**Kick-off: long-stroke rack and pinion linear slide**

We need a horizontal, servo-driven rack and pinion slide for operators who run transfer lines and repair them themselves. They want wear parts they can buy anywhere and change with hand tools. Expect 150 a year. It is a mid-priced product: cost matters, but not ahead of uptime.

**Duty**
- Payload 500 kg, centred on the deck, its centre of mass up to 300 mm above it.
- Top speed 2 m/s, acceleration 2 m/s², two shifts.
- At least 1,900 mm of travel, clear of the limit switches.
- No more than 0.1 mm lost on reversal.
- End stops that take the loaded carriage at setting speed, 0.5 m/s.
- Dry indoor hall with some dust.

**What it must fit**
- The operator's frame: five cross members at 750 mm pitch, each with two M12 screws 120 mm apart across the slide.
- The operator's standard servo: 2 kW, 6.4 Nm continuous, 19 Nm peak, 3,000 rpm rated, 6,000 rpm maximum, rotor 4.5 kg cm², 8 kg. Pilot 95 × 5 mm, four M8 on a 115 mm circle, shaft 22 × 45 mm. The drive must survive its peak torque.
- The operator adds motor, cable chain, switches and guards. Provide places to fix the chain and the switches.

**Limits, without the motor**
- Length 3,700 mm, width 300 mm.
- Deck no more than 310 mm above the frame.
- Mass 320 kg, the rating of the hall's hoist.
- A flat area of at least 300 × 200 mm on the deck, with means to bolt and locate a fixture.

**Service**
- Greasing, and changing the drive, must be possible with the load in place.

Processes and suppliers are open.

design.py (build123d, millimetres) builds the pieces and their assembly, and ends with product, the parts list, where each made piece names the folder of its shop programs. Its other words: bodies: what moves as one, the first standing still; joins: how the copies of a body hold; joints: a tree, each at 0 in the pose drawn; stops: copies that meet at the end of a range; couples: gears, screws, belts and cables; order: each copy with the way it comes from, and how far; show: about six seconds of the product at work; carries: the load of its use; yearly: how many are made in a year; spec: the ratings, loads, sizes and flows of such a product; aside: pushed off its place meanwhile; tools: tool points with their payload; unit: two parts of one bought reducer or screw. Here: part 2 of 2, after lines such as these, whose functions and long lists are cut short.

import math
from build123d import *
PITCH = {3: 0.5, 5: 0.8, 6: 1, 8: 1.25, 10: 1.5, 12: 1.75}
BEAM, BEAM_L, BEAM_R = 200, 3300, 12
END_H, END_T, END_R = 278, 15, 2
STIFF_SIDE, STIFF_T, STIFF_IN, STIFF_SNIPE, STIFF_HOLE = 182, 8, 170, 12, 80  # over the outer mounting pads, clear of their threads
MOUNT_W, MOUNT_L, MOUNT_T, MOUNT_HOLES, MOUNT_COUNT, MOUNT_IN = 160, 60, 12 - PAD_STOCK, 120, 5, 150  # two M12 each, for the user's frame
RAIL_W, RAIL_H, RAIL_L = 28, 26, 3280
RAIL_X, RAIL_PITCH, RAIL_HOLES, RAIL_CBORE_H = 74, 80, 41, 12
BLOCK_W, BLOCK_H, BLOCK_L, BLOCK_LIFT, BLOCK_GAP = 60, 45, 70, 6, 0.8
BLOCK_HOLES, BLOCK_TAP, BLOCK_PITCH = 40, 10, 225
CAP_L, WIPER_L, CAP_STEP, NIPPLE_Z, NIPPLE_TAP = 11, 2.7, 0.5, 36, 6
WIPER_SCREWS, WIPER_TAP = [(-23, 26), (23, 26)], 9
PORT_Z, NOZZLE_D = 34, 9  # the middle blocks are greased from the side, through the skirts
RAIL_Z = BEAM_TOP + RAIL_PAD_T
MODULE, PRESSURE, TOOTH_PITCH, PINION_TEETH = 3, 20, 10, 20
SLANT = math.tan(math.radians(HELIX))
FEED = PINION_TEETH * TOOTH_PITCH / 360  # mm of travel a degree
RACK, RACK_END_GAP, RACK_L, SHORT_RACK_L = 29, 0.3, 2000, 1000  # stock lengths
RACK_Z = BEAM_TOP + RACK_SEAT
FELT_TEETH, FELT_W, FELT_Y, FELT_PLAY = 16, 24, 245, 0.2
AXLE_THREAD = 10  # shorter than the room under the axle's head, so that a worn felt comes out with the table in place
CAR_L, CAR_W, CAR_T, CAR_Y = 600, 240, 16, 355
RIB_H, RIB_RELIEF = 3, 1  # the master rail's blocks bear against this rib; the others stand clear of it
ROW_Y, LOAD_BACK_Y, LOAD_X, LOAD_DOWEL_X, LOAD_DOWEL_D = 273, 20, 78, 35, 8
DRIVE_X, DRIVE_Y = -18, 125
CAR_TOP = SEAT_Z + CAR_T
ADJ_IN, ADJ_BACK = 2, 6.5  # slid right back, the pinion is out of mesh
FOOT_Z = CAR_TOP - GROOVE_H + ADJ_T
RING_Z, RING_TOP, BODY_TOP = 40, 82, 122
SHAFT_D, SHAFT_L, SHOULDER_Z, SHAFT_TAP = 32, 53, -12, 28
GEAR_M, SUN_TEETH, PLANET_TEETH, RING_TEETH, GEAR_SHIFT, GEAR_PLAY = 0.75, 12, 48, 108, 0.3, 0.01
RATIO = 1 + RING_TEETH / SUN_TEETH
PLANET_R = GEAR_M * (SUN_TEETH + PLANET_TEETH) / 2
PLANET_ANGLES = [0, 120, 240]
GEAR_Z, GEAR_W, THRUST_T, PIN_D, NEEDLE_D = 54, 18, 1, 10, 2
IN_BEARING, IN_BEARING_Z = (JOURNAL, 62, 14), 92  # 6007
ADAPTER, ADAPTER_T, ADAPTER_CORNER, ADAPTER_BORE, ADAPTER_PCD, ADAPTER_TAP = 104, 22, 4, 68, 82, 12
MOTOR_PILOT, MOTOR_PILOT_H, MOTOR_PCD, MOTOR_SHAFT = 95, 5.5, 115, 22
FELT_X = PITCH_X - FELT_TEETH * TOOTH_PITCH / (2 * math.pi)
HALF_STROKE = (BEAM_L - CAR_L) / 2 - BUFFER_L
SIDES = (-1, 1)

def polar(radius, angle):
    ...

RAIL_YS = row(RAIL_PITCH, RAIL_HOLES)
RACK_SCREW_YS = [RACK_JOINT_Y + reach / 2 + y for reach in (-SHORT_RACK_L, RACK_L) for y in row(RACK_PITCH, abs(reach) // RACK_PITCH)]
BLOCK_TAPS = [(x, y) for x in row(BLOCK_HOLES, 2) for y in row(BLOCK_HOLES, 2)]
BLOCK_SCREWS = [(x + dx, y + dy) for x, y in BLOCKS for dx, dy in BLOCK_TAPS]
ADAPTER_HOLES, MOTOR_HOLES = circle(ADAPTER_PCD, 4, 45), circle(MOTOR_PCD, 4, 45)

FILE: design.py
def copies(name, count, first=1):
    return [f"{name}-{k}" for k in range(first, first + count)]


def thread(d, start, end, male=False):
    return {"male": male, "d": d, "pitch": PITCH[d], "from": list(start), "to": list(end)}


def tapped(d, places, top, depth):
    return [thread(d, (x, y, top), (x, y, top - depth)) for x, y in places]


YELLOW, PLATED = "#f2a80c paint", "chrome"
GUIDE = "linear guide, size 30 profile rail 3280 long with three square blocks"
REDUCER = "planetary gearbox, 115 flange, 10:1, 120 Nm (190 peak), 3 arcmin, input to 6000 rpm, taper roller output bearings for 6.7 kN, greased for life"
GROUND_RACK = "helical rack, module 3, right hand, 29 x 29 x {}, induction hardened and ground, DIN 6, stock length with holes for M8 every 125"
GREASER = f"felt lubricating pinion, module 3, {FELT_TEETH} teeth, left hand, on a hollow axle M10"
BUFFER = "polyurethane buffer 40 x 26 x 25, Shore A 90, bonded to a steel base"
AXIS = [DRIVE_X, CAR_Y + DRIVE_Y, FOOT_Z]
PLANET_NAMES = [f"planet {k}" for k in (1, 2, 3)]


def made(name, material, finish):
    return {name: {"folder": name.lower().replace(" ", "_"), "material": material, "finish": finish}}


def reducer(name, material="case-hardening steel 16MnCr5", finish="steel", **more):
    return {name: {"bought": REDUCER, "material": material, "finish": finish, **more}}


def rail_unit(k):
    return [f"Rail-{k + 1}", *copies("Guide block", 3, 3 * k + 1), *copies("Block cap", 6, 6 * k + 1), *copies("Block wiper", 6, 6 * k + 1),
            *copies("Wiper screw", 12, 12 * k + 1), *copies("Grease nipple", 2, 2 * k + 1), f"Side nipple-{k + 1}"]


TOP_PADS = ["Rail pad-1", "Master pad-1"]
BLOCK_PARTS = rail_unit(0)[1:] + rail_unit(1)[1:]
RAIL_SCREWS = copies("Rail screw", 2 * RAIL_HOLES)
UNDER_BLOCKS = [copy for copy, y in zip(RAIL_SCREWS, 2 * RAIL_YS) if abs(y - CAR_Y) < CAR_L / 2]
CASE = ["Output housing-1", "Ring gear-1", "Input housing-1", *copies("Tie screw", 4), "Output seal-1", *copies("Output bearing outer ring", 2),
        "Input bearing outer ring-1", "Bore circlip-1", "Input seal-1"]
OUTPUT = ["Planet carrier-1", "Shaft key-1", *copies("Output bearing inner ring", 2), "Shaft circlip-1", *copies("Planet pin", 3),
          *copies("Thrust washer", 6), *copies("Needle cage", 3)]
INPUT = ["Sun gear-1", "Input hub-1", "Input bearing inner ring-1", "Hub circlip-1", "Clamp ring-1", "Pinch screw-1"]
ABOVE, BELOW, LEFT = [0, 0, 1], [0, 0, -1], [-1, 0, 0]

# The module carries no electrics: servo, cable chain, switches and guards come with the user's machine.
# A 2 kW servo (6.4 Nm, 19 at its peak, rotor 4.5 kg cm2) gives 1.9 kN of thrust for good and 5.7 kN (180 Nm at the pinion) at its peak,
# 1 m/s at its rated 3000 rpm and 2 m/s at its top 6000. 500 kg with the carriage take 1.2 kN at 2 m/s2, and reflect 55 kg cm2: 12 times the rotor.
product = {
    "name": "Long-stroke rack and pinion slide module",
    "yearly": 150,
    "pieces": {
        **made("Beam tube", "mild steel S235", YELLOW),
        **made("Stiffener", "mild steel S235", "steel"),
        **made("Near end plate", "mild steel S235", YELLOW),
        **made("Far end plate", "mild steel S235", YELLOW),
        **made("Rail pad", "mild steel S235", YELLOW),
        **made("Master pad", "mild steel S235", YELLOW),
        **made("Mounting pad", "mild steel S235", YELLOW),
        **made("End washer", "steel C45", "blackened steel"),
        **made("Carriage plate", "mild steel S235", PLATED),
        **made("Skirt", "mild steel S235", PLATED),
        **made("Adjusting plate", "mild steel S235", PLATED),
        **made("Push block", "mild steel S235", PLATED),
        **made("Motor adapter", "aluminium 6061-T6", "aluminium"),
        "Rack": {"bought": GROUND_RACK.format(RACK_L), "material": "alloy steel 42CrMo4", "finish": "blackened steel"},
        "Short rack": {"bought": GROUND_RACK.format(SHORT_RACK_L), "material": "alloy steel 42CrMo4", "finish": "blackened steel"},
        "Pinion": {"bought": f"helical pinion, module 3, {PINION_TEETH} teeth, left hand, keyed bore {SHAFT_D} H6, case hardened and ground, DIN 6",
                   "material": "case-hardening steel 16MnCr5", "finish": "blackened steel"},
        "Felt pinion": {"bought": GREASER, "material": "felt", "finish": "#d8d2c0 felt"},
        "Felt axle": {"bought": GREASER, "material": "free-cutting steel 11SMnPb30", "finish": "zinc steel",
                      "threads": [thread(10, (0, 0, 0), (0, 0, AXLE_THREAD), male=True)]},
        "Feed nipple": {"bought": "cone grease nipple M10 x 1.5, head to DIN 71412", "material": "free-cutting steel 11SMnPb30", "finish": "zinc steel",
                        "threads": [thread(10, (0, 0, 0), (0, 0, -NIPPLE_TAP - 1), male=True)]},
        "Rail": {"bought": GUIDE, "material": "bearing steel 100Cr6", "finish": "polished steel"},
        "Guide block": {"bought": GUIDE, "material": "bearing steel 100Cr6", "finish": "steel", "threads": tapped(8, BLOCK_TAPS, BLOCK_H, BLOCK_TAP) + [
            thread(3, (x, end * BLOCK_L / 2, z), (x, end * (BLOCK_L / 2 - WIPER_TAP), z)) for x, z in WIPER_SCREWS for end in SIDES]},
        "Block cap": {"bought": GUIDE, "material": "acetal (POM)", "finish": "#5a1414 plastic",
                      "threads": [thread(6, (0, -CAP_L, NIPPLE_Z), (0, NIPPLE_TAP - CAP_L, NIPPLE_Z)),
                                  thread(6, *[(BLOCK_W / 2 - CAP_STEP - depth, -CAP_L / 2, PORT_Z) for depth in (0, NIPPLE_TAP)])]},
        "Block wiper": {"bought": GUIDE, "material": "rubber NBR", "finish": "black rubber"},
        "Wiper screw": {"bought": GUIDE, "material": "bolt steel 23MnB4", "finish": "zinc steel", "threads": [thread(3, (0, 0, 0), (0, 0, -20), male=True)]},
        "Grease nipple": {"bought": GUIDE, "material": "free-cutting steel 11SMnPb30", "finish": "zinc steel",
                          "threads": [thread(6, (0, 0, 0), (0, 0, -NIPPLE_TAP - 1), male=True)]},
        "Side nipple": {"bought": GUIDE, "material": "free-cutting steel 11SMnPb30", "finish": "zinc steel",
                        "threads": [thread(6, (0, 0, 0), (0, 0, 1 - NIPPLE_TAP), male=True)]},
        "Buffer": {"bought": BUFFER, "material": "TPU", "finish": "#ecc76a plastic"},
        "Buffer base": {"bought": BUFFER, "material": "mild steel S235", "finish": "zinc steel"},
        **reducer("Output housing", "aluminium 6061-T6", "aluminium"),
        **reducer("Ring gear", "alloy steel 42CrMo4", "blackened steel"),
        **reducer("Input housing", "aluminium 6061-T6", "aluminium", threads=tapped(5, ADAPTER_HOLES, BODY_TOP, ADAPTER_TAP)),
        **reducer("Planet carrier", "alloy steel 42CrMo4", threads=tapped(12, [(0, 0)], SHOULDER_Z - SHAFT_L, -SHAFT_TAP)),
        **reducer("Sun gear"), **reducer("Planet"),
        **reducer("Input hub", "steel C45"), **reducer("Clamp ring", "steel C45"), **reducer("Shaft key", "steel C45"),
        **reducer("Planet pin", "bearing steel 100Cr6"), **reducer("Needle cage", "bearing steel 100Cr6"),
        **reducer("Thrust washer", "phosphor bronze", "bronze"),
        **reducer("Output bearing outer ring", "bearing steel 100Cr6"), **reducer("Output bearing inner ring", "bearing steel 100Cr6"),
        **reducer("Input bearing outer ring", "bearing steel 100Cr6"), **reducer("Input bearing inner ring", "bearing steel 100Cr6"),
        **reducer("Shaft circlip", "spring steel", "blackened steel"), **reducer("Hub circlip", "spring steel", "blackened steel"),
        **reducer("Bore circlip", "spring steel", "blackened steel"),
        **reducer("Output seal", "rubber NBR", "black rubber"), **reducer("Input seal", "rubber FKM", "black rubber"),
        **reducer("Tie screw", "bolt steel 23MnB4", "blackened steel"), **reducer("Pinch screw", "bolt steel 23MnB4", "blackened steel"),
        "Rail screw": {"bought": "ISO4762 M8x30", "finish": "blackened steel"},
        "Rack screw": {"bought": "ISO4762 M8x35", "finish": "blackened steel"},
        "Buffer screw": {"bought": "ISO4762 M6x12", "finish": "zinc steel"},
        "Block screw": {"bought": "ISO4762 M8x16", "finish": "zinc steel"},
        "Skirt screw": {"bought": "ISO4762 M5x16", "finish": "zinc steel"},
        "Push block screw": {"bought": "ISO4762 M5x20", "finish": "zinc steel"},
        "Adapter screw": {"bought": "ISO4762 M5x20", "finish": "zinc steel"},
        "Foot screw": {"bought": "ISO4762 M8x25", "finish": "zinc steel"},
        "Locking screw": {"bought": "ISO4762 M10x35", "finish": "zinc steel"},
        "Locking washer": {"bought": "ISO7089 M10"},
        "Push screw": {"bought": "ISO4026 M8x25", "finish": "zinc steel"},
        "Lock nut": {"bought": "ISO4035 M8"},
        "Pinion bolt": {"bought": "ISO4017 M12x30"},
        "Wedge washer": {"bought": "wedge-lock washer pair M12, DIN 25201", "material": "spring steel", "finish": "zinc steel"},
    },
    "bodies": {
        "beam": ["Beam tube-1"],
        "carriage": ["Carriage plate-1", *BLOCK_PARTS, *copies("Block screw", len(BLOCK_SCREWS)), *copies("Skirt", 2), *copies("Skirt screw", 6),
                     *copies("Push block", 2), *copies("Push block screw", 4), *copies("Push screw", 2), *copies("Lock nut", 2), "Adjusting plate-1",
                     *copies("Locking washer", 4), *copies("Locking screw", 4), *copies("Foot screw", 4), *CASE, "Motor adapter-1", *copies("Adapter screw", 4),
                     "Felt axle-1", "Feed nipple-1"],
        "greaser": ["Felt pinion-1"],
        "output": [*OUTPUT, "Pinion-1", "End washer-1", "Wedge washer-1", "Pinion bolt-1"],
        "input": INPUT,
        **{name: [copy] for name, copy in zip(PLANET_NAMES, copies("Planet", 3))},
    },
    "joins": [
        *[[copy, "Beam tube-1", "weld"] for copy in (*copies("Stiffener", 2), *copies("Mounting pad", MOUNT_COUNT), *TOP_PADS, "Near end plate-1", "Far end plate-1")],
    ],
    "joints": [
        {"name": "travel", "type": "slide", "on": "beam", "moves": "carriage", "at": [RAIL_X, CAR_Y, RAIL_Z + RAIL_H], "axis": [0, 1, 0],
         "range": [-HALF_STROKE - CAR_Y, HALF_STROKE - CAR_Y]},
        {"name": "pinion", "type": "hinge", "on": "carriage", "moves": "output", "at": AXIS, "axis": ABOVE},
        {"name": "felt pinion", "type": "hinge", "on": "carriage", "moves": "greaser", "at": [FELT_X, CAR_Y + FELT_Y, RACK_Z + RACK / 2], "axis": ABOVE},
        {"name": "motor hub", "type": "hinge", "on": "carriage", "moves": "input", "at": [*AXIS[:2], FOOT_Z + IN_BEARING_Z], "axis": ABOVE},
        *[{"name": name, "type": "hinge", "on": "output", "moves": name, "axis": ABOVE,
           "at": [AXIS[0] + polar(PLANET_R, a)[0], AXIS[1] + polar(PLANET_R, a)[1], FOOT_Z + GEAR_Z + GEAR_W / 2]} for name, a in zip(PLANET_NAMES, PLANET_ANGLES)],
    ],
    "stops": [{"joint": "travel", "at": end * HALF_STROKE - CAR_Y, "between": ["Carriage plate-1", copy]} for end, copy in zip(SIDES, copies("Buffer", 2))],
    "couples": [
        {"follows": "pinion", "drive": "travel", "ratio": -1 / FEED, "between": ["Pinion-1", "Rack-1"]},
        {"follows": "felt pinion", "drive": "travel", "ratio": -PINION_TEETH / FELT_TEETH / FEED, "between": ["Felt pinion-1", "Rack-1"]},
        {"follows": "motor hub", "drive": "pinion", "ratio": RATIO, "between": ["Sun gear-1", "Planet carrier-1"], "unit": True},
        *[{"follows": name, "drive": "pinion", "ratio": -RING_TEETH / PLANET_TEETH, "between": [copy, "Planet carrier-1"], "unit": True}
          for name, copy in zip(PLANET_NAMES, copies("Planet", 3))],
    ],
    "order": [
        {"put": ["Beam tube-1"]},
        *[{"put": [copy], "from": [0, end, 0], "travel": STIFF_IN + 20} for end, copy in zip(SIDES, copies("Stiffener", 2))],
        {"put": copies("Mounting pad", MOUNT_COUNT), "from": BELOW, "travel": 30},
        {"put": TOP_PADS, "from": ABOVE, "travel": 30},
        {"put": ["Near end plate-1"], "from": [0, -1, 0], "travel": 30},
        {"put": ["Far end plate-1"], "from": [0, 1, 0], "travel": 30},
        # Each rail comes with its blocks on it, and is changed with them as a set. The master is cramped to its shoulder while it is
        # screwed down; the second rail is set parallel within 0.03 by a dial gauge that rides on the master.
        {"put": rail_unit(1), "from": ABOVE, "travel": 100},
        {"put": rail_unit(0), "from": ABOVE, "travel": 100},
        {"put": [copy for copy in RAIL_SCREWS if copy not in UNDER_BLOCKS], "from": ABOVE, "travel": 100},
        {"put": UNDER_BLOCKS, "from": ABOVE, "travel": 100, "aside": {copy: [0, -2 * CAR_L, 0] for copy in BLOCK_PARTS}},
        # Both racks are cramped to their shoulder, and a mating piece sets the pitch across the joint.
        # They need no dowels: the short rack's eight screws hold 19 kN by friction, over three times the peak thrust.
        {"put": ["Rack-1"], "from": ABOVE, "travel": 100},
        {"put": ["Short rack-1"], "path": [[0, -SLANT * RACK, RACK], [0, 0, 70]]},
        {"put": copies("Rack screw", len(RACK_SCREW_YS)), "from": ABOVE, "travel": 100},
        *[{"put": [f"Buffer base-{k}", f"Buffer-{k}"], "from": ABOVE, "travel": 50} for k in (1, 2)],
        {"put": copies("Buffer screw", 2), "from": [0, 1, 0], "travel": 40},
        {"put": copies("Buffer screw", 2, 3), "from": [0, -1, 0], "travel": 40},
        {"group": "table", "steps": [
            {"put": ["Carriage plate-1"]},
            {"put": copies("Skirt", 2), "from": BELOW, "travel": 20},
            {"put": copies("Skirt screw", 6), "from": ABOVE, "travel": 30},
            {"put": ["Felt axle-1", "Felt pinion-1"], "from": BELOW, "travel": 30},
            {"put": ["Feed nipple-1"], "from": ABOVE, "travel": 20},
            {"put": copies("Push block", 2), "from": LEFT, "travel": 20},
            {"put": copies("Push block screw", 4), "from": LEFT, "travel": 30}]},
        # Lowered along the teeth, for the felt pinion
        {"put": ["@table"], "path": [[0, -SLANT * (RACK + RIB_H), RACK + RIB_H], [0, 0, 50]]},
        {"put": copies("Block screw", len(BLOCK_SCREWS)), "from": ABOVE, "travel": 50},
        {"group": "drive", "steps": [
            {"put": ["Adjusting plate-1"]},
            {"put": [*CASE, *OUTPUT, *INPUT, *copies("Planet", 3)], "from": ABOVE, "travel": 80},
            {"put": copies("Foot screw", 4), "from": ABOVE, "travel": 150},
            {"put": ["Pinion-1"], "from": BELOW, "travel": 70},
            {"put": ["End washer-1"], "from": BELOW, "travel": 20},
            {"put": ["Wedge washer-1"], "from": BELOW, "travel": 20},
            {"put": ["Pinion bolt-1"], "from": BELOW, "travel": 40}]},
        # Lowered beside the rack, then slid into mesh
        {"put": ["@drive"], "path": [[-ADJ_BACK, 0, 0], [0, 0, 110]]},
        {"put": copies("Locking washer", 4), "from": ABOVE, "travel": 150},
        {"put": copies("Locking screw", 4), "from": ABOVE, "travel": 180},
        {"put": copies("Push screw", 2), "from": LEFT, "travel": 30},
        {"put": copies("Lock nut", 2), "from": LEFT, "travel": 20},
        {"put": ["Motor adapter-1"], "from": ABOVE, "travel": 30},
        {"put": copies("Adapter screw", 4), "from": ABOVE, "travel": 40},
    ],
    "show": [{"move": {"travel": y - CAR_Y}, "seconds": seconds} for y, seconds in ((HALF_STROKE - 20, 1.5), (20 - HALF_STROKE, 2.5), (CAR_Y, 2))],
    "tools": [{"on": "Carriage plate-1", "at": [0, CAR_Y + (LOAD_BACK_Y - ROW_Y) / 2, CAR_TOP], "payload_kg": 500}],
    "carries": [{"on": ["Carriage plate-1"], "newtons": 4900}],
    "spec": {"grams": 270000, "size": [BEAM_L + 2 * END_T, None, FOOT_Z + BODY_TOP + ADAPTER_T],
             "mates": [["Motor adapter-1", f"PCD {MOTOR_PCD}"]],
             "loads": [{"joint": "pinion", "newton_metres": 180}]},
}
